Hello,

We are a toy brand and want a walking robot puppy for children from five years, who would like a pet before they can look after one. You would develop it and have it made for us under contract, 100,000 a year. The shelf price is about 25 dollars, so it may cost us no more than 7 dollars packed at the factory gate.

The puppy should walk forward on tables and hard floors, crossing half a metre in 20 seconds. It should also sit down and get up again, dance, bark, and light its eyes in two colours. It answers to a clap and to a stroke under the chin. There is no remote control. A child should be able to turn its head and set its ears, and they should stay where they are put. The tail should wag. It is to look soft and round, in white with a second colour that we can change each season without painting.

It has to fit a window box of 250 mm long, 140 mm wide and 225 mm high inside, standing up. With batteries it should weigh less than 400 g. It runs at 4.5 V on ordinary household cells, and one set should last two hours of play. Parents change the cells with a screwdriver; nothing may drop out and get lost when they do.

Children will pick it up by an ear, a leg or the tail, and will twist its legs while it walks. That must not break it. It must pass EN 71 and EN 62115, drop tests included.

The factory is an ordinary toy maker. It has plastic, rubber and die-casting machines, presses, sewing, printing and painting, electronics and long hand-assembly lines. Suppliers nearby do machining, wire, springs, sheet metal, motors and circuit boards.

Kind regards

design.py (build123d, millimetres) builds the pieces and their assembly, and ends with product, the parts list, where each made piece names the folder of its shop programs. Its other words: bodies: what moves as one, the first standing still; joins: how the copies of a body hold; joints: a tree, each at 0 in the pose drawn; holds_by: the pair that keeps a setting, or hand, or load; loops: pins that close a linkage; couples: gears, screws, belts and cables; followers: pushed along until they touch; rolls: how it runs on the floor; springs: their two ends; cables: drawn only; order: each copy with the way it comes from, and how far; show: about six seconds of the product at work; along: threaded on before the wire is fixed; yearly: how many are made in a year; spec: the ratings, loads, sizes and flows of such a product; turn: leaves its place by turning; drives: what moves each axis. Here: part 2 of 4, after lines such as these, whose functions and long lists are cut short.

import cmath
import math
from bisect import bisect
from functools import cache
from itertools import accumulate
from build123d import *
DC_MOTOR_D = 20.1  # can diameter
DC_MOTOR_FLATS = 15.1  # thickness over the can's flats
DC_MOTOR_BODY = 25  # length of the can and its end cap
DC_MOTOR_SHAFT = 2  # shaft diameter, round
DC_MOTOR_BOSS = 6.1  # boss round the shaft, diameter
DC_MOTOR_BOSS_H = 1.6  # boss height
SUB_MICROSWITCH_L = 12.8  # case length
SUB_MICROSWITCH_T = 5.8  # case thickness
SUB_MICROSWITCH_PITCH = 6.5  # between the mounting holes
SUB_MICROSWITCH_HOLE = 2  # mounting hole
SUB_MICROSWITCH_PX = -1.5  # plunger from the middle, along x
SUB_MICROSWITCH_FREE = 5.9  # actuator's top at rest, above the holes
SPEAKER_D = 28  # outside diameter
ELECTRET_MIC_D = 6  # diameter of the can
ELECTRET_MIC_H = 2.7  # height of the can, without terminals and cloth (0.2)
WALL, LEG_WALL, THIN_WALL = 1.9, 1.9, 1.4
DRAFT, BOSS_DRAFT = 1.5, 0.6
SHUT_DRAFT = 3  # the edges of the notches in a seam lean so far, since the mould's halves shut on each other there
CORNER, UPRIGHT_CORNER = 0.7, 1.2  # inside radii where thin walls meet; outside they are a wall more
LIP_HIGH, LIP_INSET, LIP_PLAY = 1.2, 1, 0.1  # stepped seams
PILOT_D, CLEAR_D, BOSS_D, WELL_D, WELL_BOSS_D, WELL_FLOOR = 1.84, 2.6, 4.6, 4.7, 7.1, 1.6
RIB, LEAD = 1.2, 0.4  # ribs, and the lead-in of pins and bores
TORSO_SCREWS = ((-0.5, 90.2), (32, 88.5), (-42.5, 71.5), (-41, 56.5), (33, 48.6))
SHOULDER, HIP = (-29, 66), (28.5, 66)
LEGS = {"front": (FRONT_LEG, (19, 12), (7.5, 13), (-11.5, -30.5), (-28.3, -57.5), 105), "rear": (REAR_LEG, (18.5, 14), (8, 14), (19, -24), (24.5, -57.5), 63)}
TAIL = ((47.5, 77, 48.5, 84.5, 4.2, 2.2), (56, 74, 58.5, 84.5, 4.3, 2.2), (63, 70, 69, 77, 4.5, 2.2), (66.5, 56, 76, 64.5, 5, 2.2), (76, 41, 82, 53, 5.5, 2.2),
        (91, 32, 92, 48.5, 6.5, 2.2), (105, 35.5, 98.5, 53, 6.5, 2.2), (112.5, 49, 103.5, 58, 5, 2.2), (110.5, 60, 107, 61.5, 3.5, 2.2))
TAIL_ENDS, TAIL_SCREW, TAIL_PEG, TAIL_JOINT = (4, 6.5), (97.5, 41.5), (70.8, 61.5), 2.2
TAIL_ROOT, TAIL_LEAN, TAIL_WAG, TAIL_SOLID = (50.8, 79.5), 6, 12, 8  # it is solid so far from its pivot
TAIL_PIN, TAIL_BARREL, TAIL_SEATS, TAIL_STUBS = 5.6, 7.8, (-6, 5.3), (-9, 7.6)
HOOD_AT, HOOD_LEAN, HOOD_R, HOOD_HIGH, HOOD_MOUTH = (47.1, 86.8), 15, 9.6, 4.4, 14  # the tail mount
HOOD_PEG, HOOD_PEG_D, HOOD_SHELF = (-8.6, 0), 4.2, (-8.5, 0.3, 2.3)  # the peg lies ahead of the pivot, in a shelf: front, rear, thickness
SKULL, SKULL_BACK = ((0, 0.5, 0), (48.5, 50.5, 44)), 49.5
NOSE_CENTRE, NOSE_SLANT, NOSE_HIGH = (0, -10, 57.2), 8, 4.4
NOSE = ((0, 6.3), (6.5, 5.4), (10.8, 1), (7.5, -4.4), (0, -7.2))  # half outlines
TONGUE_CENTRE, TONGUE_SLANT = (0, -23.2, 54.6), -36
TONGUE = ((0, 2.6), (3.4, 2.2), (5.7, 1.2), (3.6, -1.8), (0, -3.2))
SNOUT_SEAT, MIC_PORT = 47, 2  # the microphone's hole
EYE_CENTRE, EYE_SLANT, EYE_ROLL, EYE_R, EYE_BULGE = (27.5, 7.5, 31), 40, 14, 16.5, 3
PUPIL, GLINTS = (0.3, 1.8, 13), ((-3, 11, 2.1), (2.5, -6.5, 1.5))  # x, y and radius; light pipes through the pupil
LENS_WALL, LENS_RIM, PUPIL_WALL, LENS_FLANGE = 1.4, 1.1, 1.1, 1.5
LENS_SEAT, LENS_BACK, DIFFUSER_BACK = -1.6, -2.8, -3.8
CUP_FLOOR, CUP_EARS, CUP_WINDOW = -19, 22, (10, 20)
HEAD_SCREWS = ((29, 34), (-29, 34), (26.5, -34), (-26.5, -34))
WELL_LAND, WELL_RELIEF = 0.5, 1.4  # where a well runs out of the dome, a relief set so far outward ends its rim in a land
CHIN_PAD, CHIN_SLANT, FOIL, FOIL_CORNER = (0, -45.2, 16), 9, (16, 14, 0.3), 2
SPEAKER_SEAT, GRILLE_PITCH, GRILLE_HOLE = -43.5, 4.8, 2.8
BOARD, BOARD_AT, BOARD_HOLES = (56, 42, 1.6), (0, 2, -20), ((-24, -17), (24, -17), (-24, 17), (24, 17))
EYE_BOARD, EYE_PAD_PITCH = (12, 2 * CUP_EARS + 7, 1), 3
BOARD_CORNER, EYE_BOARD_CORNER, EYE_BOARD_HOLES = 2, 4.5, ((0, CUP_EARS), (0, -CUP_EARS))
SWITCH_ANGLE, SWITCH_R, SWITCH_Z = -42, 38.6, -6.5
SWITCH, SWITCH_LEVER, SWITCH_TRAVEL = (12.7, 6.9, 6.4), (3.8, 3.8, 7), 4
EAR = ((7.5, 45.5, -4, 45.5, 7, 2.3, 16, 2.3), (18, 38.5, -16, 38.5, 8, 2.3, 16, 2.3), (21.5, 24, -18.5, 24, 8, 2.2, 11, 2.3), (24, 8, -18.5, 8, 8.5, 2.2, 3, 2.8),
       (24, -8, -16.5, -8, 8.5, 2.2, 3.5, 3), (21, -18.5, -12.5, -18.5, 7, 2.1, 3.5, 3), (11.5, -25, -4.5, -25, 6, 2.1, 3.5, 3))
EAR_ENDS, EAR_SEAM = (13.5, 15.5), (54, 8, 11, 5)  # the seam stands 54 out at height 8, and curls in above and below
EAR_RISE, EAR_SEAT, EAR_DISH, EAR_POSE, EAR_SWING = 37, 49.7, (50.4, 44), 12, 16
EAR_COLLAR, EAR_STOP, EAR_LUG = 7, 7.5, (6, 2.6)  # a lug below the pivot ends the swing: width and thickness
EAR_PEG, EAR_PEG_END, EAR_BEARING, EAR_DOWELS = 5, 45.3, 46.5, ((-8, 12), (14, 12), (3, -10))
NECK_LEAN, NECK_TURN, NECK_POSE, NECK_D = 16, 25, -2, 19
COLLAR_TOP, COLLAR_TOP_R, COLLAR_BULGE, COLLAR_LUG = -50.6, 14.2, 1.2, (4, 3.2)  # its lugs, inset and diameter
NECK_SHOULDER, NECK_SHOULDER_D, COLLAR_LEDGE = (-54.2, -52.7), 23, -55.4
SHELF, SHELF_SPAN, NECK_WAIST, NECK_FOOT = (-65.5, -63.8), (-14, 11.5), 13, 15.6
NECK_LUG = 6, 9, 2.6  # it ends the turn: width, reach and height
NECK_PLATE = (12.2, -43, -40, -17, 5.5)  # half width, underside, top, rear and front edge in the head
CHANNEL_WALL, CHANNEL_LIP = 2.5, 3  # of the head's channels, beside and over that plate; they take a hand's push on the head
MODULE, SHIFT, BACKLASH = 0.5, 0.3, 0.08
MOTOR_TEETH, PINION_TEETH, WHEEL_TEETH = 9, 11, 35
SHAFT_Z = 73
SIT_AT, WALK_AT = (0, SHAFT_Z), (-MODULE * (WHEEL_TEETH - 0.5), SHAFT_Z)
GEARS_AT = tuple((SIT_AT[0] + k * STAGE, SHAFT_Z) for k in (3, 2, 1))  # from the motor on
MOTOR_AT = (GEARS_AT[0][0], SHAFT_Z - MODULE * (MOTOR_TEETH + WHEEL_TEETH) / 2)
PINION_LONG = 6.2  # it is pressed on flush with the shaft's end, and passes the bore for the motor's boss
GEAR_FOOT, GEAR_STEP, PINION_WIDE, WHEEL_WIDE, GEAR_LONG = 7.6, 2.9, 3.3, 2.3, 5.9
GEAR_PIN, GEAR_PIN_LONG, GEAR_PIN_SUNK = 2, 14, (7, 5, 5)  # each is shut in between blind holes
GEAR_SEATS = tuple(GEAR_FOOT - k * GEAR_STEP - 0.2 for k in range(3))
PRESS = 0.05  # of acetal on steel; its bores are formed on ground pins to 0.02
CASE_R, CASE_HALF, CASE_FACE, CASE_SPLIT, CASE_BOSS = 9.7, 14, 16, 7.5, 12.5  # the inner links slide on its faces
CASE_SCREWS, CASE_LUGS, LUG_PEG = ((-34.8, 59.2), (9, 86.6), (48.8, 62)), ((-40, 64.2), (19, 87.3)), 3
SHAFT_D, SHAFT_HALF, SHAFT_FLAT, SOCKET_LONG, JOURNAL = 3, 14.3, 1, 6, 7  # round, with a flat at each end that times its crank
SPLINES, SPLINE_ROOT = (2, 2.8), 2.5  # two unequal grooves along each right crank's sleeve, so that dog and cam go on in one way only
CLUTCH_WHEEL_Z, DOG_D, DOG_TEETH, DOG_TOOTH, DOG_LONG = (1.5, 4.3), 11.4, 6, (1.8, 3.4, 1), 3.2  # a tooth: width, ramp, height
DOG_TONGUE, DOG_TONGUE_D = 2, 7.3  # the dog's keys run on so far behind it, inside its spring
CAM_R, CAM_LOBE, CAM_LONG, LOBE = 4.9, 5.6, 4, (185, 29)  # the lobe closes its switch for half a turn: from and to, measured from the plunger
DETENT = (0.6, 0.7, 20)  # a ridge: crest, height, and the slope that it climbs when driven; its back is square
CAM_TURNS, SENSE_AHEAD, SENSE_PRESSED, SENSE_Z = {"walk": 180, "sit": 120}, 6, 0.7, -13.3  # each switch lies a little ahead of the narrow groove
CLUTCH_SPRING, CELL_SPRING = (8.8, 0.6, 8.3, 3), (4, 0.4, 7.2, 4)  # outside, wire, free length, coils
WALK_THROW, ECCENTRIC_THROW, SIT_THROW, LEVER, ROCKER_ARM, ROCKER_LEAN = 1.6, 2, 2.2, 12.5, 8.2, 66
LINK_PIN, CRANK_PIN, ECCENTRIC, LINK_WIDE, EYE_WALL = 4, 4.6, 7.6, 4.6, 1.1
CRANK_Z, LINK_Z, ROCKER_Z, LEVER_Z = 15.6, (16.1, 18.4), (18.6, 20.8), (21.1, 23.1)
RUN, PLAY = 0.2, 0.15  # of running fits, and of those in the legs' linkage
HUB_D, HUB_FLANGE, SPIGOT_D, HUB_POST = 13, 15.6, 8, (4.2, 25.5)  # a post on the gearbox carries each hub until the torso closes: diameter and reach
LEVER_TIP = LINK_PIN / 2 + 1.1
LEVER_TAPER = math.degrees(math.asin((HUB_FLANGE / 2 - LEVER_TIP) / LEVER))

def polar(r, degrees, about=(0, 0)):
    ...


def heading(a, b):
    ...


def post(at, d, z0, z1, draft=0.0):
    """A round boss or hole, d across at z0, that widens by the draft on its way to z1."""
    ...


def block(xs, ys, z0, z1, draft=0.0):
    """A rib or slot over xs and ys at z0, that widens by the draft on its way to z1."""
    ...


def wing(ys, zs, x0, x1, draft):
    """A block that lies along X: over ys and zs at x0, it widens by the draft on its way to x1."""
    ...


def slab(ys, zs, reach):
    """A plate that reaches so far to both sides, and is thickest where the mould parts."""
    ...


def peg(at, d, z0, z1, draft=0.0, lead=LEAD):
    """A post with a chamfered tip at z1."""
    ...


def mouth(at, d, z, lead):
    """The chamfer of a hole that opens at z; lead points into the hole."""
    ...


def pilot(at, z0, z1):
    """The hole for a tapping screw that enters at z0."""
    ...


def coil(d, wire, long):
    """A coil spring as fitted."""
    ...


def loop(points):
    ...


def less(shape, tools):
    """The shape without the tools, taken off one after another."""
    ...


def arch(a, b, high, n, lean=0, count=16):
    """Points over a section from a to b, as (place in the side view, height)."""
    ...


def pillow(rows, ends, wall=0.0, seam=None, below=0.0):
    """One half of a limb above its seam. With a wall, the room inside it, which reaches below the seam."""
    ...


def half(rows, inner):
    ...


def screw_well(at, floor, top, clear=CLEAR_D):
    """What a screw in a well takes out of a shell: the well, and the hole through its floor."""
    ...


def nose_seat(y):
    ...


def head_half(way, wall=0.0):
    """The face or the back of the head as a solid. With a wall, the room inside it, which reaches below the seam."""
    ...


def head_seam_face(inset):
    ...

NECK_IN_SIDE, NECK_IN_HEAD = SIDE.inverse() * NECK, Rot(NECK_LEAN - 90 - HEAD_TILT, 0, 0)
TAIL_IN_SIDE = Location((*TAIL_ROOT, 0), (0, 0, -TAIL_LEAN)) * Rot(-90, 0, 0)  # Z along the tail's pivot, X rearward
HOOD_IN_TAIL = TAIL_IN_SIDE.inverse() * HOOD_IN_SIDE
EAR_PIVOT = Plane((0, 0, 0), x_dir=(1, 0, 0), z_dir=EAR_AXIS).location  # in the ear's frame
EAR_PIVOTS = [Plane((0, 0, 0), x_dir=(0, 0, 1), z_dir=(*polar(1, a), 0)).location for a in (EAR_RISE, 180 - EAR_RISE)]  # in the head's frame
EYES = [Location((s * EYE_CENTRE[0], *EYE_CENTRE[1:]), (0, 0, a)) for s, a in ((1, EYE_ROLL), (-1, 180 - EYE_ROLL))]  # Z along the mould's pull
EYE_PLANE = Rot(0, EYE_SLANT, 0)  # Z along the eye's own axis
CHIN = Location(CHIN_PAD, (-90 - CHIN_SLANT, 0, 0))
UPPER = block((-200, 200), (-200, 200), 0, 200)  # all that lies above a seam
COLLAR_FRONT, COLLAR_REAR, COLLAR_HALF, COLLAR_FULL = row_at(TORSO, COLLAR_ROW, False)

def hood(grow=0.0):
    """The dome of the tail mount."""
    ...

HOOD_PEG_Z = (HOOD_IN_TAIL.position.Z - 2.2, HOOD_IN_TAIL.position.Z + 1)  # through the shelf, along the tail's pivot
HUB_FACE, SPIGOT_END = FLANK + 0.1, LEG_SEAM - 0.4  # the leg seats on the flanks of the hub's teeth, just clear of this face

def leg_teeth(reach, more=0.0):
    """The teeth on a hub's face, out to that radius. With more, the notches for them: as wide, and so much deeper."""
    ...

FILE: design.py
# ======== Tail

def tail_half(right):
    """Each half carries half of the pivot; a peg and a screw join them. A rib stiffens it from the solid root to the peg."""
    top = 10
    pivot = [TAIL_IN_SIDE * round_ & UPPER for round_ in (post((0, 0), TAIL_BARREL, *TAIL_SEATS), *(peg((0, 0), TAIL_PIN, 0, z, lead=0.3) for z in TAIL_STUBS))]
    bosses = [post(TAIL_SCREW, WELL_BOSS_D, TAIL_JOINT, top, BOSS_DRAFT) if right else post(TAIL_SCREW, BOSS_D, 0, top, BOSS_DRAFT), post(TAIL_PEG, 4, 0, top, BOSS_DRAFT),
              TAIL_IN_SIDE * Rot(90, 0, 0) * block((-5, TAIL_SOLID), (TAIL_STUBS[0], TAIL_SEATS[1]), -1, top, BOSS_DRAFT)]
    spine = [((x0 + x1) / 2, (y0 + y1) / 2) for x0, y0, x1, y1, *_ in TAIL[1:3]] + [TAIL_PEG]
    bosses += [Location((*a, 0), heading(a, b)) * block((0, math.dist(a, b)), (-RIB / 2, RIB / 2), 0, top, BOSS_DRAFT) for a, b in zip(spine, spine[1:])]
    bosses.append(post(spine[1], 1.5 * RIB, 0, top, BOSS_DRAFT))
    with BuildPart() as shell:
        add(pillow(TAIL, TAIL_ENDS))
        add(less(pillow(TAIL, TAIL_ENDS, THIN_WALL, None, 0.5), bosses), mode=Mode.SUBTRACT)
        for round_ in pivot:
            add(round_)
        if right:
            add([*screw_well(TAIL_SCREW, TAIL_JOINT, top), post(TAIL_PEG, 2, 0, 2.6)], mode=Mode.SUBTRACT)
        else:
            add([post(TAIL_SCREW, BOSS_D, 0, -TAIL_JOINT), post(TAIL_PEG, 1.85, 0, -2.2)])
            add(pilot(TAIL_SCREW, -TAIL_JOINT, 4.8), mode=Mode.SUBTRACT)
    return shell.part


def make_tail_left():
    return tail_half(False)


def make_tail_right():
    return mirror(tail_half(True), Plane.XY)


def make_tail_mount():
    """Drawn along the tail's pivot."""
    dome, foot = HOOD_IN_TAIL * hood(), TAIL_SEATS[1] + RUN
    under_skin = HOOD_IN_TAIL * hood(-0.5).fuse(post((0, 0), 2 * HOOD_R - 1.2, -0.2, -5))
    bosses = [post((0, 0), TAIL_PIN + 2.4, foot, foot + 8, BOSS_DRAFT), post(HOOD_PEG, HOOD_PEG_D, HOOD_PEG_Z[0], foot + 8, BOSS_DRAFT),
              block((HOOD_PEG[0], 0), (-RIB / 2, RIB / 2), HOOD_PEG_Z[1], foot + 8, DRAFT)]
    with BuildPart() as mount:
        add(dome)
        add(HOOD_IN_TAIL * hood(-THIN_WALL), mode=Mode.SUBTRACT)
        for boss in bosses:
            add(boss & under_skin)
        add([peg((0, 0), TAIL_PIN + RUN, foot - 1, TAIL_STUBS[1] + RUN, lead=0.3), post(HOOD_PEG, 1.6, HOOD_PEG_Z[0], HOOD_PEG_Z[1] + 1, -BOSS_DRAFT)], mode=Mode.SUBTRACT)
    return mount.part


# ======== Neck and collar

def collar_cone(inset, top, top_r, drop):
    """From the torso's rim, drawn in by inset, up to a circle about the neck."""
    along = (COLLAR_REAR - COLLAR_FRONT) / abs(COLLAR_REAR - COLLAR_FRONT)
    side = arch(COLLAR_FRONT + inset * along, COLLAR_REAR - inset * along, COLLAR_HALF - inset, COLLAR_FULL)
    side += [(p, -z) for p, z in side[-2:0:-1]]
    base = [(NECK_IN_SIDE.inverse() * Pos((p - 1j * drop * along).real, (p - 1j * drop * along).imag, z)).position for p, z in side]
    rim = [Vector(p.X, p.Y).normalized() * top_r + Vector(0, 0, top) for p in base]
    waist = [(p + q) / 2 + Vector(p.X, p.Y).normalized() * COLLAR_BULGE * (p - q).length / 18 for p, q in zip(base, rim)]
    return Solid.make_loft([loop(ring) for ring in (base, waist, rim)])


def make_collar():
    along = (COLLAR_REAR - COLLAR_FRONT) / abs(COLLAR_REAR - COLLAR_FRONT)
    inset, lug = COLLAR_LUG
    rim = arch(COLLAR_FRONT + inset * along, COLLAR_REAR - inset * along, COLLAR_HALF - inset, COLLAR_FULL)
    feet = [(NECK_IN_SIDE.inverse() * Pos(p.real, p.imag, s * z)).position for p, z in (rim[3], rim[13]) for s in (1, -1)]
    lugs = [post((p.X, p.Y), lug, p.Z - 2, COLLAR_TOP, BOSS_DRAFT) for p in feet]  # they key it into the torso's opening
    with BuildPart() as collar:
        add(collar_cone(0.7, COLLAR_TOP, COLLAR_TOP_R, 0))
        add(less(collar_cone(2.5, COLLAR_TOP - 3.2, COLLAR_TOP_R + 0.2, 0.3), [post((0, 0), NECK_SHOULDER_D + 3.2, COLLAR_LEDGE - THIN_WALL, COLLAR_TOP, DRAFT), *lugs]), mode=Mode.SUBTRACT)
        add([post((p.X, p.Y), lug, p.Z - 2, p.Z + 1, BOSS_DRAFT) for p in feet])
        add([post((0, 0), NECK_SHOULDER_D + 0.5, COLLAR_LEDGE, COLLAR_TOP + 1, DRAFT), post((0, 0), NECK_D + 0.3, COLLAR_LEDGE + 1, COLLAR_LEDGE - 3)], mode=Mode.SUBTRACT)
    return collar.part


NECK_BORES = (NECK_D - 4, SHELF[1] + 2), (NECK_WAIST - 4, SHELF[0] - NECK_LUG[2] - 0.5)


def make_neck():
    wide, under, top, rear, front = NECK_PLATE
    in_head, foot = NECK_IN_HEAD.inverse(), (SHELF[0] - NECK_LUG[2] - RUN, SHELF[0] - RUN)
    with BuildPart() as neck:
        for d, zs in ((NECK_FOOT, foot), (NECK_WAIST, (foot[1] - 1, SHELF[1] + 1)), (NECK_D, (SHELF[1] + RUN, -38)), (NECK_SHOULDER_D, NECK_SHOULDER)):
            add(post((0, 0), d, zs[0] - 1, zs[1] + 1) & slab((-d, d), zs, d / 2 + 0.1))
        add(in_head * block((-wide, wide), (top - 0.5, top + 10), rear - 5, front + 5), mode=Mode.SUBTRACT)
        add(in_head * slab((under, top), (rear, front), wide))  # slides into the head's channels
        add(slab((-NECK_LUG[1], -NECK_WAIST / 2 + 1), (foot[0] + 0.1, foot[1] - 0.1), NECK_LUG[0] / 2))
        for d, z in NECK_BORES:  # the harness runs through
            add(post((0, 0), d, z, -36, BOSS_DRAFT), mode=Mode.SUBTRACT)
    return neck.part

# ======== Head

EYE_BALL = ((EYE_R + 0.3) ** 2 + EYE_BULGE ** 2) / (2 * EYE_BULGE)  # radius of the lens


def inlay(outline, centre, grow, z0, z1, draft=0.0):
    """A prism on the outline of nose or tongue, grown all round at z0; it narrows by the draft on its way to z1."""
    points = [*outline, *[(-x, y) for x, y in outline[-2:0:-1]]][::-1]
    curve = Edge.make_spline([Vector(p) for p in points], periodic=True)
    rings = [[curve @ (k / 24) + (curve % (k / 24)).cross(Vector(0, 0, 1)) * g + Vector(centre[0], centre[1], z) for k in range(24)]
             for g, z in ((grow, z0), (grow - abs(z1 - z0) * math.tan(math.radians(draft)), z1))]
    return Solid.make_loft([loop(ring) for ring in rings], True)

def eye_prism(grow, low, high, circle=(0, 0, EYE_R), depth=None, draft=0.0):
    """A circle on the eye, grown all round and drawn along the mould's pull, between two planes square to the eye's axis."""
    x, y, r = circle
    lift = 0 if depth is None else math.sqrt(EYE_BALL ** 2 - x * x - y * y - r * r) - EYE_BALL + EYE_BULGE - depth
    centre = (EYE_PLANE * Pos(x, y, lift)).position
    grown = [(z, grow - z * math.tan(math.radians(draft))) for z in (-24, 24)]
    outlines = [Wire.make_ellipse(r * math.cos(math.radians(EYE_SLANT)) + g, r + g, Plane((centre.X, centre.Y, z))) for z, g in grown]
    prism = Solid.make_loft(outlines, True) if draft else Solid.extrude(Face(outlines[0]), (0, 0, 48))
    return prism & EYE_PLANE * block((-40, 40), (-40, 40), low, high)


def eye_dome(depth):
    """All that lies deeper than this under the lens's skin."""
    return EYE_PLANE * Pos(0, 0, EYE_BULGE - EYE_BALL) * Rot(0, 90, 0) * Solid.make_sphere(EYE_BALL - depth)


def neck_hole():
    return NECK_IN_HEAD * post((0, 0), NECK_D + 0.2, -54, -44)


def neck_slot():
    """The neck slides into the back of the head along this."""
    return neck_hole().fuse(NECK_IN_HEAD * Rot(90, 0, 0) * block((-NECK_D / 2 - 0.1, NECK_D / 2 + 0.1), (-54, -44), 0, 11, SHUT_DRAFT))


def switch_slot():
    return Rot(0, 0, SWITCH_ANGLE) * block((SWITCH_R + SWITCH[2] - 1, 55), (-SWITCH_LEVER[1] / 2 - RUN, SWITCH_LEVER[1] / 2 + RUN), SWITCH_Z - (SWITCH_LEVER[0] + SWITCH_TRAVEL) / 2 - 0.3, 1, SHUT_DRAFT)


def ear_bearings():
    return [Rot(0, 0, a) * block((EAR_BEARING, 55), (-EAR_PEG / 2 - 1.8, EAR_PEG / 2 + 1.8), 0, 25, BOSS_DRAFT) for a in (EAR_RISE, 180 - EAR_RISE)]


def ear_holes():
    """For each ear's pivot, and for the lug that ends its swing."""
    wide, thick = EAR_LUG
    corners = [complex(s * wide / 2, EAR_STOP + t * thick / 2) * cmath.rect(1, -math.radians(EAR_SWING)) for s in (1, -1) for t in (1, -1)]
    swing, near, far = max(p.real for p in corners) + 0.05, min(p.imag for p in corners) - RUN, max(p.imag for p in corners) + 0.3
    through = EAR_BEARING - 1, EAR_SEAT + 2
    bore = post((0, 0), EAR_PEG + RUN, through[0], through[1] + 1) & wing((-EAR_PEG, EAR_PEG), (0, through[1]), EAR_PEG, -EAR_PEG, SHUT_DRAFT)
    return [at * bore for at in EAR_PIVOTS] + [at * wing((s * near, s * far), through, swing, -2, SHUT_DRAFT) for at, s in zip(EAR_PIVOTS, (1, -1))]


CUP_SCREWS = [eye * Pos(0, y, CUP_FLOOR) for eye in EYES for y in (CUP_EARS, -CUP_EARS)]


def make_face_shell():
    top = 60
    bosses = [post(p, BOSS_D, -3, top, BOSS_DRAFT) for p in HEAD_SCREWS] + [at * post((0, 0), BOSS_D, THIN_WALL, top, BOSS_DRAFT) for at in CUP_SCREWS]
    frames = [inlay(outline, centre, RIB + 0.2, SNOUT_SEAT, top, -BOSS_DRAFT) for outline, centre in ((NOSE, NOSE_CENTRE), (TONGUE, TONGUE_CENTRE))]
    frames.append(block((-5.5, 5.5), (TONGUE_CENTRE[1], NOSE_CENTRE[1]), SNOUT_SEAT, top, BOSS_DRAFT))
    pad = CHIN * block((-FOIL[0] / 2 - 0.5, FOIL[0] / 2 + 0.5), (-FOIL[1] / 2 - 9, FOIL[1] / 2 + 12), 0, -6)  # a flat for the touch foil
    finger = Rot(0, 0, SWITCH_ANGLE) * block((SWITCH_R + 2, 55), (-RIB / 2, RIB / 2), -3, top, BOSS_DRAFT)  # keeps the power switch in its cradle
    with BuildPart() as shell:
        add(head_half(1))
        extrude(head_seam_face(LIP_INSET), LIP_HIGH, dir=(0, 0, -1))
        add(less(head_half(1, WALL), bosses + frames + ear_bearings() + [pad, finger]), mode=Mode.SUBTRACT)
        add(Rot(0, 0, SWITCH_ANGLE) * block((SWITCH_R, SWITCH_R + SWITCH[2] + 0.3), (-SWITCH[1] / 2 - 0.3, SWITCH[1] / 2 + 0.3), 0, -3), mode=Mode.SUBTRACT)
        for eye in EYES:
            add(eye * eye_prism(0.1, -6, 6, draft=BOSS_DRAFT), mode=Mode.SUBTRACT)
            add(eye * eye_prism(LENS_FLANGE + 0.25, -6, LENS_SEAT, draft=BOSS_DRAFT), mode=Mode.SUBTRACT)
        add([inlay(outline, centre, 0.25, SNOUT_SEAT - 1, top, BOSS_DRAFT) for outline, centre in ((NOSE, NOSE_CENTRE), (TONGUE, TONGUE_CENTRE))], mode=Mode.SUBTRACT)
        add([*ear_holes(), neck_hole()], mode=Mode.SUBTRACT)
        add([at * block((-2, 0), (-EAR_PEG / 2 - 3, EAR_PEG / 2 + 3), EAR_BEARING - 1, EAR_SEAT) for at in EAR_PIVOTS], mode=Mode.SUBTRACT)  # the lip makes way for the ears' bearings
        add([pilot(p, -LIP_HIGH, 12) for p in HEAD_SCREWS] + [at * pilot((0, 0), THIN_WALL, 14) for at in CUP_SCREWS], mode=Mode.SUBTRACT)
    return shell.part


GRILLE = [(0, 0)] + [polar(ring * GRILLE_PITCH, 60 / ring * k) for ring in (1, 2) for k in range(6 * ring)]
BOARD_SCREWS = [(BOARD_AT[0] + x, BOARD_AT[1] + y) for x, y in BOARD_HOLES]


def well_reliefs(grow=0.0):
    """They blunt the outer rim of each screw well in the back of the head."""
    (_, level, _), (wide, high, _) = SKULL
    out = []
    for p in HEAD_SCREWS:
        x, y = polar(WELL_D / 2 + 0.1 + WELL_LAND, heading((0, 0), p), p)
        land = SKULL_BACK * math.sqrt(1 - (x / wide) ** 2 - ((y - level) / high) ** 2)
        out.append(post(polar(WELL_RELIEF, heading((0, 0), p), p), WELL_D + 2 * grow, land - grow, SKULL_BACK, BOSS_DRAFT))
    return out


def rear_head():
    """The back of the head, drawn with Z pointing away from the face."""
    top, (wide, under, over, rear, _) = 55, NECK_PLATE
    room = head_half(-1, WALL).fuse(Solid.extrude(head_seam_face(LIP_INSET - LIP_PLAY).moved(Pos(0, 0, -1)), (0, 0, 1 + LIP_HIGH + LIP_PLAY)))
    bosses = [post(p, WELL_BOSS_D, LIP_HIGH, top, BOSS_DRAFT) for p in HEAD_SCREWS] + [post(p, BOSS_D, -BOARD_AT[2], top, BOSS_DRAFT) for p in BOARD_SCREWS]
    channels = [block((s * (NECK_D / 2 + 1), s * (wide + CHANNEL_WALL)), (under - 8, over + CHANNEL_LIP + 0.1), LIP_HIGH + LIP_PLAY, top, BOSS_DRAFT) for s in (1, -1)]
    side, turned = SWITCH[1] / 2 + 0.25, Rot(0, 0, SWITCH_ANGLE)
    cradle = [turned * block((SWITCH_R - RIB - 0.2, 55), (s * side, s * (side + RIB)), LIP_HIGH + LIP_PLAY, top, BOSS_DRAFT) for s in (1, -1)]
    cradle += [turned * block((SWITCH_R - RIB - 0.2, SWITCH_R - 0.2), (s * 1.6, s * (side + 0.5)), LIP_HIGH + 0.5, top, BOSS_DRAFT) for s in (1, -1)]
    cradle += [turned * block((SWITCH_R + 2.5, SWITCH_R + 2.5 + RIB), (-side - 0.5, side + 0.5), SWITCH[0] / 2 - SWITCH_Z, top, BOSS_DRAFT)]
    seat = post((0, 0), SPEAKER_D + 2.8, -SPEAKER_SEAT - 1.5, top, DRAFT).cut(post((0, 0), SPEAKER_D + 0.2, -SPEAKER_SEAT, 0), post((0, 0), SPEAKER_D - 3.8, 0, top))
    with BuildPart() as shell:
        add(head_half(-1))
        add(less(room, bosses + channels + cradle + ear_bearings() + [seat]), mode=Mode.SUBTRACT)
        add([neck_slot().mirror(Plane.XY), switch_slot().mirror(Plane.XY), *ear_holes()], mode=Mode.SUBTRACT)
        add(block((-wide - 0.1, wide + 0.1), (under - 0.05, over + 0.05), 0.1 - rear, 0, BOSS_DRAFT), mode=Mode.SUBTRACT)
        for p in HEAD_SCREWS:
            add(screw_well(p, LIP_HIGH, top), mode=Mode.SUBTRACT)
        add(well_reliefs(), mode=Mode.SUBTRACT)
        add([pilot(p, -BOARD_AT[2], -BOARD_AT[2] + 13) for p in BOARD_SCREWS], mode=Mode.SUBTRACT)
        add([post(p, GRILLE_HOLE, -SPEAKER_SEAT, top) for p in GRILLE], mode=Mode.SUBTRACT)
    return shell.part


def make_rear_head_shell():
    return mirror(rear_head(), Plane.XY)


def nose_dome(wall):
    """The nose's crown: its outline shrinks toward the tip as it rises from the muzzle's seat."""
    points = [*NOSE, *[(-x, y) for x, y in NOSE[-2:0:-1]]][::-1]
    curve, rings = Edge.make_spline([Vector(p) for p in points], periodic=True), []
    outline = [curve @ (k / 24) - (curve % (k / 24)).cross(Vector(0, 0, 1)) * wall + Vector(*NOSE_CENTRE[:2]) for k in range(24)]
    tip = Vector(0, NOSE_CENTRE[1] + 1)
    for turn in range(4, 89, 7):
        size, rise = polar(1, turn)
        rings.append([(q := tip + (p - tip) * size ** 0.85) + Vector(0, 0, nose_seat(q.Y) - 0.3 + (NOSE_HIGH + 0.3 - wall) * rise) for p in outline])
    return [p + (p - tip).normalized() * 0.15 + Vector(0, 0, SNOUT_SEAT - RIB - bool(wall)) for p in outline], rings


def make_nose():
    with BuildPart() as nose:
        for wall, mode in ((0, Mode.ADD), (THIN_WALL, Mode.SUBTRACT)):
            foot, rings = nose_dome(wall)
            if wall:
                add(inlay(NOSE, NOSE_CENTRE, 1, SNOUT_SEAT, SNOUT_SEAT - RIB))  # flange behind the face
            add(Solid.make_loft([loop(foot), loop(rings[0])], True).fuse(Solid.make_loft([loop(ring) for ring in rings])), mode=mode)
    return nose.part


MIC_AT = (0, TONGUE_CENTRE[1] - 0.3, SNOUT_SEAT - RIB - ELECTRET_MIC_H - 0.2)


def beyond_tongue(depth):
    return Location(TONGUE_CENTRE, (-TONGUE_SLANT, 0, 0)) * block((-20, 20), (-20, 20), -depth, 20)


def make_tongue():
    with BuildPart() as tongue:
        add(inlay(TONGUE, TONGUE_CENTRE, 0.15, SNOUT_SEAT, 60, BOSS_DRAFT))
        add(beyond_tongue(0), mode=Mode.SUBTRACT)
        add(block((-7, 7), (MIC_AT[1] - 4.3, MIC_AT[1] + 4.3), SNOUT_SEAT - RIB, SNOUT_SEAT))  # flange and microphone cup
        add(post(MIC_AT[:2], ELECTRET_MIC_D + 2.4, SNOUT_SEAT - RIB, MIC_AT[2], -1))
        add(post(MIC_AT[:2], ELECTRET_MIC_D + 0.05, SNOUT_SEAT - RIB, MIC_AT[2]), mode=Mode.SUBTRACT)
        add(post((0, TONGUE_CENTRE[1] + 0.1), 3, SNOUT_SEAT - RIB, 60, -BOSS_DRAFT).cut(beyond_tongue(RIB)), mode=Mode.SUBTRACT)
        add(post((0, TONGUE_CENTRE[1] + 0.5), MIC_PORT, SNOUT_SEAT, 60), mode=Mode.SUBTRACT)
    return tongue.part


def make_eye_lens_left():
    """A clear dome, lit from behind. Two studs inside it locate the pupil and pipe light through it."""
    with BuildPart() as lens:
        add(eye_dome(0) & eye_prism(0, LENS_SEAT, 6, draft=BOSS_DRAFT))
        add(eye_prism(LENS_FLANGE, LENS_BACK, LENS_SEAT))
        studs = [eye_prism(0, -6, 7, glint, LENS_WALL).cut(eye_dome(LENS_WALL + PUPIL_WALL)) for glint in GLINTS]
        add(less(eye_dome(LENS_WALL) & eye_prism(-LENS_RIM, LENS_BACK - 1, 6, draft=BOSS_DRAFT), studs), mode=Mode.SUBTRACT)
    return lens.part


def make_eye_lens_right():
    return mirror(make_eye_lens_left(), Plane.XZ)


def make_pupil_left():
    """An opaque mask under the dome, which hides the lamps."""
    with BuildPart() as pupil:
        add(eye_dome(LENS_WALL) & eye_prism(0, LENS_BACK, 6, PUPIL, LENS_WALL))
        add([eye_dome(LENS_WALL + PUPIL_WALL), *(eye_prism(0.05, -6, 7, glint, LENS_WALL) for glint in GLINTS)], mode=Mode.SUBTRACT)
    return pupil.part


def make_pupil_right():
    return mirror(make_pupil_left(), Plane.XZ)


def make_eye_diffuser():
    with BuildPart() as plate:
        add(eye_prism(LENS_FLANGE, DIFFUSER_BACK, LENS_BACK))
        add(eye_prism(-0.6, DIFFUSER_BACK - 0.7, DIFFUSER_BACK))  # centres it in the cup
    return plate.part


def cup_body(wall, top):
    a, b = EYE_R * math.cos(math.radians(EYE_SLANT)) + RIB - wall, EYE_R + RIB - wall
    foot = -0.3 if wall else 0.3
    body = Solid.make_loft([Wire.make_ellipse(a + grow, b + grow, Plane.XY.offset(z)) for z, grow in ((CUP_FLOOR + wall, foot), (top, 0))], True)
    return body.fillet(CORNER if wall else RIB / 2, body.faces().sort_by(Axis.Z)[0].edges())


def make_eye_cup():  # a white reflector that also clamps diffuser and lens
    with BuildPart() as cup:
        add(cup_body(0, 10))
        with BuildSketch(Plane.XY.offset(CUP_FLOOR)):
            SlotCenterToCenter(2 * CUP_EARS, 6.5, rotation=90)
            with Locations((0, CUP_EARS), (0, -CUP_EARS)):
                Circle(CLEAR_D / 2, mode=Mode.SUBTRACT)
        extrude(amount=THIN_WALL)
        add([cup_body(RIB, 10), EYE_PLANE * block((-40, 40), (-40, 40), DIFFUSER_BACK, 30)], mode=Mode.SUBTRACT)
        with BuildSketch(Plane.XY.offset(CUP_FLOOR)):  # the window for the lamps
            RectangleRounded(*CUP_WINDOW, 2)
        extrude(amount=THIN_WALL, mode=Mode.SUBTRACT)
    return cup.part


def board(size, corner, holes):
    with BuildPart() as blank:
        with BuildSketch():
            RectangleRounded(*size[:2], corner)
            with Locations(*holes):
                Circle(CLEAR_D / 2, mode=Mode.SUBTRACT)
        extrude(amount=size[2])
    return blank.part


def make_main_board():
    return board(BOARD, BOARD_CORNER, BOARD_HOLES)


def make_eye_board():
    return board(EYE_BOARD, EYE_BOARD_CORNER, EYE_BOARD_HOLES)


def make_touch_foil():
    with BuildPart() as foil:
        with BuildSketch():
            RectangleRounded(*FOIL[:2], FOIL_CORNER)
        extrude(amount=FOIL[2])
    return foil.part


# ======== Ears

def ear_seam(y):
    out, level, curl, skew = EAR_SEAM
    t = (y - level) / 40
    return out - curl * t * t - skew * t ** 3


def ear_seam_inward(y):
    return -ear_seam(y)


def ear_dish(wall):
    """The hollow in the ear's root that lies over the skull, drawn inward like the inner shell."""
    top, r = EAR_DISH
    return (EAR_PIVOT * Pos(0, 0, top - r) * Rot(0, 90, 0) * post((0, 0), 2 * (r + wall), -40, 40)).mirror(Plane.XY)


@cache
def make_ear_outer_left():
    rows = half(EAR, False)
    with BuildPart() as shell:
        add(pillow(rows, EAR_ENDS, 0.0, ear_seam))
        add(less(pillow(rows, EAR_ENDS, THIN_WALL, ear_seam, 0.5), [post(p, 4.2, ear_seam(p[1]) + 1.1, 66, BOSS_DRAFT) for p in EAR_DOWELS]), mode=Mode.SUBTRACT)
        add([post(p, 2.1, ear_seam(p[1]), ear_seam(p[1]) + 4, -BOSS_DRAFT) for p in EAR_DOWELS], mode=Mode.SUBTRACT)
    return shell.part


@cache
def make_ear_inner_right():
    """Drawn from its seam toward the skull, as it lies on the right side."""
    rows, sleeves = half(EAR, True), [post(p, 2.6, -ear_seam(p[1]) - 2, -30, BOSS_DRAFT) for p in EAR_DOWELS]
    with BuildPart() as shell:
        add(pillow(rows, EAR_ENDS, 0.0, ear_seam_inward))
        add(ear_dish(0), mode=Mode.SUBTRACT)
        add(less(pillow(rows, EAR_ENDS, THIN_WALL, ear_seam_inward, 0.5), [ear_dish(THIN_WALL), *sleeves]), mode=Mode.SUBTRACT)
        add([post(p, 2, -ear_seam(p[1]) - 0.5, -ear_seam(p[1]) - 3.4, -BOSS_DRAFT).fuse(post(p, 2, -ear_seam(p[1]) - 0.5, -ear_seam(p[1]))) for p in EAR_DOWELS])
        middles = [(EAR_PIVOT * Pos(0, y, math.sqrt((EAR_DISH[1] + THIN_WALL / 2) ** 2 - y * y) + EAR_DISH[0] - EAR_DISH[1])).position for y in (0, -EAR_STOP)]
        add(post((0, middles[0].Y), EAR_COLLAR + 0.2, -middles[0].Z - 5, -middles[0].Z + 5), mode=Mode.SUBTRACT)  # for the pivot and its lug
        add(block((-EAR_LUG[0] / 2 - 0.15, EAR_LUG[0] / 2 + 0.15), (middles[1].Y - EAR_LUG[1] / 2 - 0.3, middles[1].Y + EAR_LUG[1] / 2 + 0.3), -middles[1].Z - 5, -middles[1].Z + 5), mode=Mode.SUBTRACT)
    return shell.part


def make_ear_pivot():  # its plate lies inside the ear's root
    top, r = EAR_DISH
    shell = lambda wall: Pos(0, 0, top - r) * Rot(0, 90, 0) * post((0, 0), 2 * (r + wall), -10, 10)
    with BuildPart() as pivot:
        add(block((-5.5, 5.5), (-EAR_STOP - 3.5, 6), top - 1, top + 4) & shell(THIN_WALL + WALL).cut(shell(THIN_WALL)))
        add([post((0, 0), EAR_COLLAR, EAR_SEAT, top + 2), post((0, 0), EAR_PEG, EAR_SEAT, EAR_PEG_END, -BOSS_DRAFT),
             block((-EAR_LUG[0] / 2, EAR_LUG[0] / 2), (-EAR_STOP - EAR_LUG[1] / 2, -EAR_STOP + EAR_LUG[1] / 2), EAR_BEARING + 0.5, top + 1.3, BOSS_DRAFT)])
        add(pilot((0, 0), EAR_PEG_END, top + 4), mode=Mode.SUBTRACT)
    return pivot.part


def make_ear_outer_right():
    return mirror(make_ear_outer_left(), Plane.XY)


def make_ear_inner_left():
    return mirror(make_ear_inner_right(), Plane.XY)


# ======== Drive

def toothed(teeth, shift):
    """An involute outline of 20 degrees with a tooth on X."""
    pitch, pressure = MODULE * teeth / 2, math.radians(20)
    base, tip, root = pitch * math.cos(pressure), pitch + MODULE * (1 + shift), pitch - MODULE * (1.25 - shift)
    involute = lambda a: math.tan(a) - a
    at_base = (MODULE * (math.pi / 2 + 2 * shift * math.tan(pressure)) - BACKLASH / 2) / (2 * pitch) + involute(pressure)
    wide = lambda r: math.degrees(at_base - involute(math.acos(min(base / r, 1))))
    radii, edges = (base, base + 0.45 * (tip - base), tip), []
    for k in range(teeth):
        a, b = 360 * k / teeth, 360 * (k + 1) / teeth
        rising, falling = ([polar(r, a + s * wide(r)) for r in radii] for s in (-1, 1))
        gap = falling[0], polar(root, a + wide(base)), polar(root, b - wide(base)), polar(base, b - wide(base))
        edges += [Edge.make_three_point_arc(*rising), Edge.make_line(rising[2], falling[2]), Edge.make_three_point_arc(*falling), *(Edge.make_line(p, q) for p, q in zip(gap, gap[1:]))]
    face = Face(Wire(edges))
    return face if face.normal_at().Z > 0 else -face


def make_motor_pinion():
    with BuildPart() as pinion:
        extrude(toothed(MOTOR_TEETH, SHIFT), PINION_LONG)
        Hole((DC_MOTOR_SHAFT - PRESS) / 2)
        add(mouth((0, 0), DC_MOTOR_SHAFT - PRESS, 0, 0.3), mode=Mode.SUBTRACT)
    return pinion.part


def make_compound_gear():
    with BuildPart() as gear:
        extrude(toothed(PINION_TEETH, SHIFT), PINION_WIDE)
        extrude(Pos(0, 0, PINION_WIDE) * toothed(WHEEL_TEETH, -SHIFT), WHEEL_WIDE)
        add(post((0, 0), GEAR_PIN + 2, PINION_WIDE, GEAR_LONG))
        Hole(GEAR_PIN / 2 + 0.05)
        add(mouth((0, 0), GEAR_PIN + 0.1, 0, 0.3), mode=Mode.SUBTRACT)
    return gear.part


def dog_teeth():
    """Saw teeth on a face: square toward the wheel's forward turn, ramped the other way."""
    wide, ramp, high = DOG_TOOTH
    tooth = Solid.extrude(Face(Wire.make_polygon([(DOG_D / 2 - wide - 0.2, y, z) for y, z in ((0.01, -0.2), (ramp, -0.2), (ramp, 0), (0.3, high), (0.01, high))])), (wide, 0, 0))
    return [Rot(0, 0, 360 * k / DOG_TEETH) * (tooth & post((0, 0), DOG_D - 0.2, -1, 2)) for k in range(DOG_TEETH)]


def make_clutch_wheel():
    """It runs on the round middle of its steel shaft. The dog's keys seat on its hub, which keeps the teeth's tips clear."""
    hub = CLUTCH_WHEEL_Z[0] - DOG_FACE
    with BuildPart() as wheel:
        extrude(toothed(WHEEL_TEETH, -SHIFT), CLUTCH_WHEEL_Z[1] - CLUTCH_WHEEL_Z[0])
        add([post((0, 0), JOURNAL - RUN, 0, -hub), *(Rot(180, 0, 0) * tooth for tooth in dog_teeth())])
        Hole(SHAFT_D / 2 + 0.05)
        add(mouth((0, 0), SHAFT_D + 0.1, -hub, 0.3), mode=Mode.SUBTRACT)
    return wheel.part


def splines(play, root, z0, z1, draft=0.0):
    """The grooves of a crank's sleeve, with the narrow one toward X; without play, the keys that slide in them."""
    return [block((s * root, s * (JOURNAL / 2 + 0.5)), (-(wide + play) / 2, (wide + play) / 2), z0, z1, draft) for s, wide in zip((1, -1), SPLINES)]


def splined_bore(play, root, z0, z1):
    return less(post((0, 0), JOURNAL + play, z0, z1), splines(0, root, z0, z1))


def make_clutch_dog():
    """Its keys run on as tongues, which stay in the sleeve's grooves while the free spring holds it up, until the lid closes."""
    root, tips = SPLINE_ROOT + 0.05, -DOG_LONG - DOG_TONGUE
    with BuildPart() as dog:
        add([post((0, 0), DOG_D, 0, -DOG_LONG, -BOSS_DRAFT), *dog_teeth()])
        add([splined_bore(0.05, root, 0.1, -DOG_LONG), less(mouth((0, 0), JOURNAL + 0.05, -DOG_LONG, 0.3), splines(0, root, 0, tips))], mode=Mode.SUBTRACT)
        add([key & post((0, 0), DOG_TONGUE_D, -DOG_LONG, tips, -BOSS_DRAFT) for key in splines(0, root, -DOG_LONG, tips, -BOSS_DRAFT)])
    return dog.part


def detent(z, play=0.0):
    """Two ridges that point down from z, and drop into the case every half turn. With play, their pockets.

    Driven, they climb a gentle slope (11 N mm, and under 25 if dry). Their square backs take the drag of the clutch while it slips."""
    crest, high, slope = DETENT
    back, ramp = -crest - play, high / math.tan(math.radians(slope))
    section = (back - 0.05, 0.2), (back, -high), (0, -high), (ramp, 0), (ramp, 0.2)
    ridge = Solid.extrude(Face(Wire.make_polygon([(1, y, z + h) for y, h in section])), (CAM_LOBE, 0, 0))
    ridge = (ridge & post((0, 0), 2 * CAM_R - 0.1 + 30 * play, z - 1, z + 1)).cut(post((0, 0), JOURNAL + 0.5 - 30 * play, z - 1, z + 1))
    return [Rot(0, 0, a) * ridge for a in (90, -90)]


def make_detent_cam():
    """It parks its shaft every half turn, and its switch changes over just before each of the two places."""
    ends, lead = [SENSE_AHEAD + a for a in LOBE], math.degrees(math.acos(CAM_R / CAM_LOBE))
    with BuildPart() as cam:
        with BuildSketch():
            with BuildLine():
                ThreePointArc(*(polar(CAM_LOBE, a) for a in (ends[0], sum(ends) / 2, ends[1])))
                ThreePointArc(*(polar(CAM_R, a) for a in (ends[0] + lead, sum(ends) / 2 + 180, ends[1] - lead)))
                for s, a in zip((1, -1), ends):
                    Line(polar(CAM_LOBE, a), polar(CAM_R, a + s * lead))
            make_face()
        extrude(amount=CAM_LONG)
        add(detent(0))
        add(splined_bore(RUN, SPLINE_ROOT + 0.15, 0, CAM_LONG), mode=Mode.SUBTRACT)
    return cam.part


DOG_FACE = CLUTCH_WHEEL_Z[0] - DOG_TOOTH[2] - PLAY
SPRING_TOP, CAM_FOOT, JOURNAL_END = DOG_FACE - DOG_LONG, -CASE_BOSS, CASE_BOSS + 0.1
SPRING_FITTED = SPRING_TOP - CAM_FOOT - CAM_LONG
SOCKET_MOUTH, PIN_TOP = SHAFT_HALF - SOCKET_LONG, ROCKER_Z[1] + 0.15
SHAFT_FLAT_FROM = SOCKET_MOUTH - 0.3
LINK_SCREW_LONG, SLEEVE_END = 5, 0.5  # a right crank's sleeve ends so far short of the middle, so that a gate on its end stays clear of the clutch wheel


def make_clutch_spring():
    return coil(*CLUTCH_SPRING[:2], SPRING_FITTED)


def make_crank_shaft():
    with BuildPart() as shaft:
        Cylinder(SHAFT_D / 2, 2 * SHAFT_HALF)
        chamfer(shaft.edges().filter_by(GeomType.CIRCLE), 0.3)
        add([block((SHAFT_FLAT, SHAFT_D), (-SHAFT_D, SHAFT_D), s * SHAFT_FLAT_FROM, s * SHAFT_HALF) for s in (1, -1)], mode=Mode.SUBTRACT)
    return shaft.part


FRONT_PIN, REAR_PIN = polar(LEVER, LEGS["front"][5], SHOULDER), polar(LEVER, LEGS["rear"][5], HIP)
ROCKER_AT = polar(SIT_THROW, 0, SIT_AT)
ROCKER_HEAD, ROCKER_FOOT = (polar(r, ROCKER_LEAN, ROCKER_AT) for r in (ROCKER_ARM, -ROCKER_ARM))
CRANK_ANGLE, ECCENTRIC_ANGLE = heading(WALK_AT, FRONT_PIN) - 90, heading(WALK_AT, ROCKER_FOOT) + 90  # square to their links: the legs stand at mid stroke
CRANK_PINS, ECCENTRICS = ({s: polar(s * throw, angle, WALK_AT) for s in (1, -1)} for throw, angle in ((WALK_THROW, CRANK_ANGLE), (ECCENTRIC_THROW, ECCENTRIC_ANGLE)))


def crank(boss, boss_d, pin, grooves=None):
    """A crank, drawn with Z outward: a journal, a boss at the inner links' level, and a pin with a screw that keeps the outer link on.

    It is pressed onto the shaft's flat up to the floor of its socket. A right crank runs on into a sleeve, with its grooves at that angle."""
    socket = post((0, 0), SHAFT_D - PRESS, SOCKET_MOUTH, SHAFT_HALF).cut(block((SHAFT_FLAT - PRESS / 2, SHAFT_D), (-SHAFT_D, SHAFT_D), 0, CRANK_Z))
    with BuildPart() as body:
        add([post(boss, boss_d, CRANK_Z, ROCKER_Z[0] - 0.1), peg(pin, CRANK_PIN, ROCKER_Z[0] - 0.1, PIN_TOP, lead=0.3)])
        if grooves is None:
            add([peg((0, 0), JOURNAL, CRANK_Z, JOURNAL_END - LEAD), post((0, 0), SHAFT_D + 2.8, JOURNAL_END, SOCKET_MOUTH, -BOSS_DRAFT)])
            add([socket, post((0, 0), 2 * SHAFT_FLAT - 0.1, SOCKET_MOUTH + 0.9, SOCKET_MOUTH, 45)], mode=Mode.SUBTRACT)
        else:
            add([post((0, 0), JOURNAL, CRANK_Z, JOURNAL_END), peg((0, 0), JOURNAL, JOURNAL_END, SLEEVE_END, -BOSS_DRAFT, 0.3)])
            add([socket, post((0, 0), 2 * SHAFT_FLAT - 0.1, SOCKET_MOUTH + 0.55, SOCKET_MOUTH, 45), post((0, 0), SHAFT_D + 0.05, SOCKET_MOUTH, 0, BOSS_DRAFT)], mode=Mode.SUBTRACT)
            add([Rot(0, 0, grooves) * groove for groove in splines(PLAY, SPLINE_ROOT + 0.05, JOURNAL_END + 0.2, 0, BOSS_DRAFT)], mode=Mode.SUBTRACT)
        add(pilot(pin, PIN_TOP, PIN_TOP - LINK_SCREW_LONG - 0.6), mode=Mode.SUBTRACT)
    return body.part


def walk_crank(s, grooves=None):
    """Its pin swings the front leg, and its eccentric the hind leg the other way."""
    return crank(polar(s * ECCENTRIC_THROW, ECCENTRIC_ANGLE), ECCENTRIC, polar(s * WALK_THROW, CRANK_ANGLE), grooves)


def sit_crank(grooves=None):
    """Standing and sitting, it is near a dead centre, where the detent holds the puppy without the motor."""
    return crank((SIT_THROW, 0), CRANK_PIN + 1.4, (SIT_THROW, 0), grooves)


def make_walk_crank_left():
    return walk_crank(1)


def make_walk_crank_right():
    return mirror(walk_crank(-1, CAM_TURNS["walk"]), Plane.XY)


def make_sit_crank_left():
    return sit_crank()


def make_sit_crank_right():
    return mirror(sit_crank(CAM_TURNS["sit"]), Plane.XY)


def link(long, first_pin, wall, level, eye_top=None):
    """A flat link from a pin of that size to a leg's or rocker's pin. Its second eye may stand higher, up to eye_top."""
    thick = level[1] - level[0]
    with BuildPart() as bar:
        with BuildSketch():
            with Locations((long / 2, 0)):
                Rectangle(long, LINK_WIDE)
            Circle((first_pin + PLAY) / 2 + wall)
        extrude(amount=thick)
        add(post((long, 0), LINK_PIN + PLAY + 2 * EYE_WALL, 0, (eye_top or level[1]) - level[0], -BOSS_DRAFT * bool(eye_top)))
        add([post((x, 0), pin + PLAY, -1, 6) for x, pin in ((0, first_pin), (long, LINK_PIN))] + [mouth((0, 0), first_pin + PLAY, 0, 0.3)], mode=Mode.SUBTRACT)
    return bar.part


def make_front_link():
    return link(math.dist(CRANK_PINS[1], FRONT_PIN), CRANK_PIN, EYE_WALL + 0.9, ROCKER_Z)

def make_eccentric_rod():  # shut in between the gearbox and the front link and rocker
    return link(math.dist(ECCENTRICS[1], ROCKER_FOOT), ECCENTRIC, EYE_WALL + 0.5, LINK_Z)


def make_hip_link():  # shut in between the gearbox and the rocker at one end, and the hub's lever at the other
    return link(math.dist(ROCKER_HEAD, REAR_PIN), LINK_PIN, EYE_WALL, LINK_Z, ROCKER_Z[1])


def make_rocker():
    """It turns on the sit crank's pin, and adds that crank's shift to the walking stroke."""
    with BuildPart() as rocker:
        with BuildSketch(Plane.XY.offset(ROCKER_Z[0])):
            SlotCenterToCenter(2 * ROCKER_ARM, LINK_PIN + 1.6)
            Circle(CRANK_PIN / 2 + 2.2)
            Circle((CRANK_PIN + PLAY) / 2, mode=Mode.SUBTRACT)
        extrude(amount=ROCKER_Z[1] - ROCKER_Z[0])
        add([peg((x, 0), LINK_PIN, ROCKER_Z[0], CASE_FACE + 0.3, lead=0.3) for x in (-ROCKER_ARM, ROCKER_ARM)])
    return rocker.part


HUB_FLOOR = HUB_FACE - 2


def make_leg_hub():
    """A lever, a journal that runs in the torso, and a spigot with the clutch's teeth round it, on which the leg can turn."""
    with BuildPart() as hub:
        with BuildSketch(Plane.XY.offset(LEVER_Z[0])):
            Circle(HUB_FLANGE / 2)
            with Locations((LEVER, 0)):
                Circle(LEVER_TIP)
            root, tip = polar(HUB_FLANGE / 2, 90 - LEVER_TAPER), polar(LEVER_TIP, 90 - LEVER_TAPER, (LEVER, 0))
            Polygon((root[0], -root[1]), (tip[0], -tip[1]), tip, root, align=None)
        extrude(amount=LEVER_Z[1] - LEVER_Z[0])
        add([peg((0, 0), HUB_D + 0.12, LEVER_Z[1], HUB_FACE, -BOSS_DRAFT, 0.3), peg((0, 0), SPIGOT_D, HUB_FACE, SPIGOT_END, -BOSS_DRAFT), peg((LEVER, 0), LINK_PIN, LEVER_Z[0], CASE_FACE + 0.3)])
        add([Pos(0, 0, HUB_FACE) * tooth for tooth in leg_teeth(HUB_D / 2 - 0.3)])
        add(post((0, 0), HUB_D - 3, LEVER_Z[0], HUB_FLOOR, -1).cut(post((0, 0), HUB_POST[0] + 2.6, LEVER_Z[0], HUB_FLOOR, 1)), mode=Mode.SUBTRACT)
        add([post((0, 0), HUB_POST[0] + 0.5, LEVER_Z[0], HUB_FLOOR, -BOSS_DRAFT), pilot((0, 0), SPIGOT_END, HUB_FLOOR)], mode=Mode.SUBTRACT)
    return hub.part


SHAFTS = {"walk": WALK_AT, "sit": SIT_AT}
SENSE_AT = {shaft: Location((*at, SENSE_Z), (0, 0, CAM_TURNS[shaft] + SENSE_AHEAD + 90)) * Pos(-SUB_MICROSWITCH_PX, SENSE_PRESSED - CAM_LOBE - SUB_MICROSWITCH_FREE, 0) for shaft, at in SHAFTS.items()}
LEAD_NOTCHES = [Pos(0, 0, -SENSE_Z) * at * block((-1.5, 1.5), (-9, -5), CASE_SPLIT - 2.5, CASE_SPLIT + 1) for at in SENSE_AT.values()]  # the switches' leads leave here
SWITCH_BAY = SUB_MICROSWITCH_L + 0.8, 5.6  # its width, and its reach behind the switch's pins
MOTOR_NOSE, MOTOR_PLAY = CASE_SPLIT + DC_MOTOR_BOSS_H, 0.32  # the draft takes up most of this play toward the motor's rear end


def motor_outline(grow):
    with BuildSketch(mode=Mode.PRIVATE) as outline:
        with Locations(MOTOR_AT):
            Circle(DC_MOTOR_D / 2 + MOTOR_PLAY + grow)
            Rectangle(2 * DC_MOTOR_D, DC_MOTOR_FLATS + 2 * (MOTOR_PLAY + grow), mode=Mode.INTERSECT)
    return outline.face()


def tub(outline, grow, z0, z1):
    """An outline that lies so far outside the gearbox's room, drawn with draft from z0 to z1. Its corners and its floor's edge are rounded."""
    edges = outline.outer_wire().order_edges()
    turns = [(b @ 0, (a % 1).cross(b % 0).dot(outline.normal_at())) for a, b in zip(edges, edges[1:] + edges[:1])]
    for corner, turn in turns:
        if abs(turn) > 0.01:
            outline = outline.fillet_2d(UPRIGHT_CORNER + (grow if turn > 0 else THIN_WALL - grow), [outline.vertices().sort_by_distance(corner)[0]])
    body = Solid.extrude(outline, (0, 0, abs(z1 - z0)))
    body = body.draft(body.faces().sort_by(Axis.Z)[1:-1], Plane.XY, BOSS_DRAFT)
    body = body.fillet(CORNER + grow, body.faces().sort_by(Axis.Z)[-1].edges())
    return Pos(0, 0, z0) * (body if z1 > z0 else body.mirror(Plane.XY))


def motor_room(grow, z0, z1):
    return tub(motor_outline(grow), grow, z0, z1)


def case_body(grow, z):
    """The gearbox's outline (its room, if grow is 0), from the split to z: the row of gears, a bay for each switch, and the motor."""
    with BuildSketch(mode=Mode.PRIVATE) as outline:
        with Locations(((WALK_AT[0] + GEARS_AT[0][0]) / 2, SHAFT_Z)):
            SlotCenterToCenter(GEARS_AT[0][0] - WALK_AT[0], 2 * (CASE_R + grow))
        with Locations(*(Pos(0, 0, -SENSE_Z) * at * Pos(0, -SWITCH_BAY[1] - grow) for at in SENSE_AT.values())):
            Rectangle(SWITCH_BAY[0] + 2 * grow, SWITCH_BAY[0] + grow, align=(Align.CENTER, Align.MIN))
        add(motor_outline(grow))
    return tub(outline.face(), grow, CASE_SPLIT, z)


def case_tabs(d, places, z0, z1):
    """Bosses outside the wall, each tied to it by a web."""
    out = []
    for p in places:
        wall = (min(max(p[0], WALK_AT[0]), GEARS_AT[0][0]), SHAFT_Z)
        out += [post(p, d, z0, z1, -BOSS_DRAFT), Location((*p, 0), heading(p, wall)) * block((0, math.dist(p, wall) - CASE_R - 0.3), (-1, 1), z0, z1, -BOSS_DRAFT)]
    return out


def hub_posts(s):
    return [peg(p, HUB_POST[0], s * (CASE_HALF + 0.2), s * HUB_POST[1], -BOSS_DRAFT, 0.8) for p in (SHOULDER, HIP)]


def crank_seats(s):
    """Each crank lies in a shallow dish, below the face on which the links slide."""
    floor = s * (CRANK_Z - RUN)
    return [cut for p in SHAFTS.values() for cut in (post(p, ECCENTRIC + 2 * ECCENTRIC_THROW + 0.6, floor, s * (CASE_FACE + 0.1), 45), mouth(p, JOURNAL + PLAY, floor, -s * 0.3))]


def make_gearbox_case():
    floor, motor_end, lug = -CASE_HALF, CASE_SPLIT - DC_MOTOR_BODY, -CASE_SPLIT - WELL_FLOOR
    with BuildPart() as case:
        add(case_body(THIN_WALL, -CASE_FACE))
        add(case_tabs(BOSS_D + 0.2, CASE_SCREWS, CASE_SPLIT, -1.5) + case_tabs(LUG_PEG + 2.2, CASE_LUGS, CASE_SPLIT, lug) + [peg(p, LUG_PEG, lug, lug - 3, -BOSS_DRAFT) for p in CASE_LUGS])
        add([case_body(0, floor), post(TORSO_SCREWS[0], WELL_BOSS_D - 0.3, CASE_SPLIT, -CASE_FACE, BOSS_DRAFT)], mode=Mode.SUBTRACT)
        add([motor_room(RIB - 0.2, floor - 0.5, motor_end - THIN_WALL), *hub_posts(-1)])
        add(block((MOTOR_AT[0] - 7, MOTOR_AT[0] + 7), (MOTOR_AT[1] + DC_MOTOR_FLATS / 2 + 0.05, MOTOR_AT[1] + DC_MOTOR_FLATS / 2 + 0.2 + RIB), floor, CASE_SPLIT - 5, -BOSS_DRAFT))  # lies on the motor's upper flat
        add([post(p, GEAR_PIN + 3.2, z, floor, BOSS_DRAFT) for p, z in zip(GEARS_AT, GEAR_SEATS)] + [post(p, 2 * CAM_R + 1.2, -CASE_BOSS, floor) for p in SHAFTS.values()])
        add(post(SIT_AT, 2 * CASE_R - 0.4, CLUTCH_WHEEL_Z[0] - 0.6, GEAR_SEATS[2]) & post(GEARS_AT[2], GEAR_PIN + 4, 0, CASE_SPLIT), mode=Mode.SUBTRACT)  # the last seat clears the clutch wheel
        add(motor_room(-0.03, CASE_SPLIT, motor_end), mode=Mode.SUBTRACT)
        with BuildSketch(Plane.XY.offset(motor_end)):  # a bore that centres the motor's rear bearing, and a slot for its terminals
            with Locations(MOTOR_AT):
                Circle(DC_MOTOR_BOSS / 2 + 0.05)
                SlotOverall(16.5, 3)
        extrude(amount=-2, mode=Mode.SUBTRACT)
        add(mouth(MOTOR_AT, DC_MOTOR_BOSS + 0.1, motor_end, -0.3), mode=Mode.SUBTRACT)
        for p, z, sunk in zip(GEARS_AT, GEAR_SEATS, GEAR_PIN_SUNK):
            add([post(p, GEAR_PIN - 0.03, z, z - sunk), post(p, GEAR_PIN - 0.03, z - sunk + 2.9, z, 1), post(p, GEAR_PIN + 0.8, z - sunk - RIB, -CASE_FACE - 0.1, BOSS_DRAFT)], mode=Mode.SUBTRACT)
        add([post(p, JOURNAL + PLAY, 0, -CASE_FACE) for p in SHAFTS.values()] + crank_seats(-1), mode=Mode.SUBTRACT)
        for shaft, at in SENSE_AT.items():
            add([Location((*SHAFTS[shaft], 0), CAM_TURNS[shaft]) * pocket for pocket in detent(-CASE_BOSS, 0.05)], mode=Mode.SUBTRACT)
            for x in (-SUB_MICROSWITCH_PITCH / 2, SUB_MICROSWITCH_PITCH / 2):  # each switch sits on two pins
                add([at * post((x, 0), 3, 0, floor - SENSE_Z), at * peg((x, 0), SUB_MICROSWITCH_HOLE + 0.07, 0, SUB_MICROSWITCH_T / 2, lead=0.3)])
        add(LEAD_NOTCHES, mode=Mode.SUBTRACT)
        add([pilot(p, CASE_SPLIT, -0.2) for p in CASE_SCREWS] + [post(p, LUG_PEG + play, CASE_SPLIT, lug + 2, -BOSS_DRAFT) for p, play in zip(CASE_LUGS, (0.45, 0.18))], mode=Mode.SUBTRACT)
    return case.part


def pinion_room(grow=0.0):
    """The lid's opening over the motor's boss."""
    return post(MOTOR_AT, DC_MOTOR_BOSS + 0.05 + grow, MOTOR_NOSE, CASE_FACE + 1, 8)
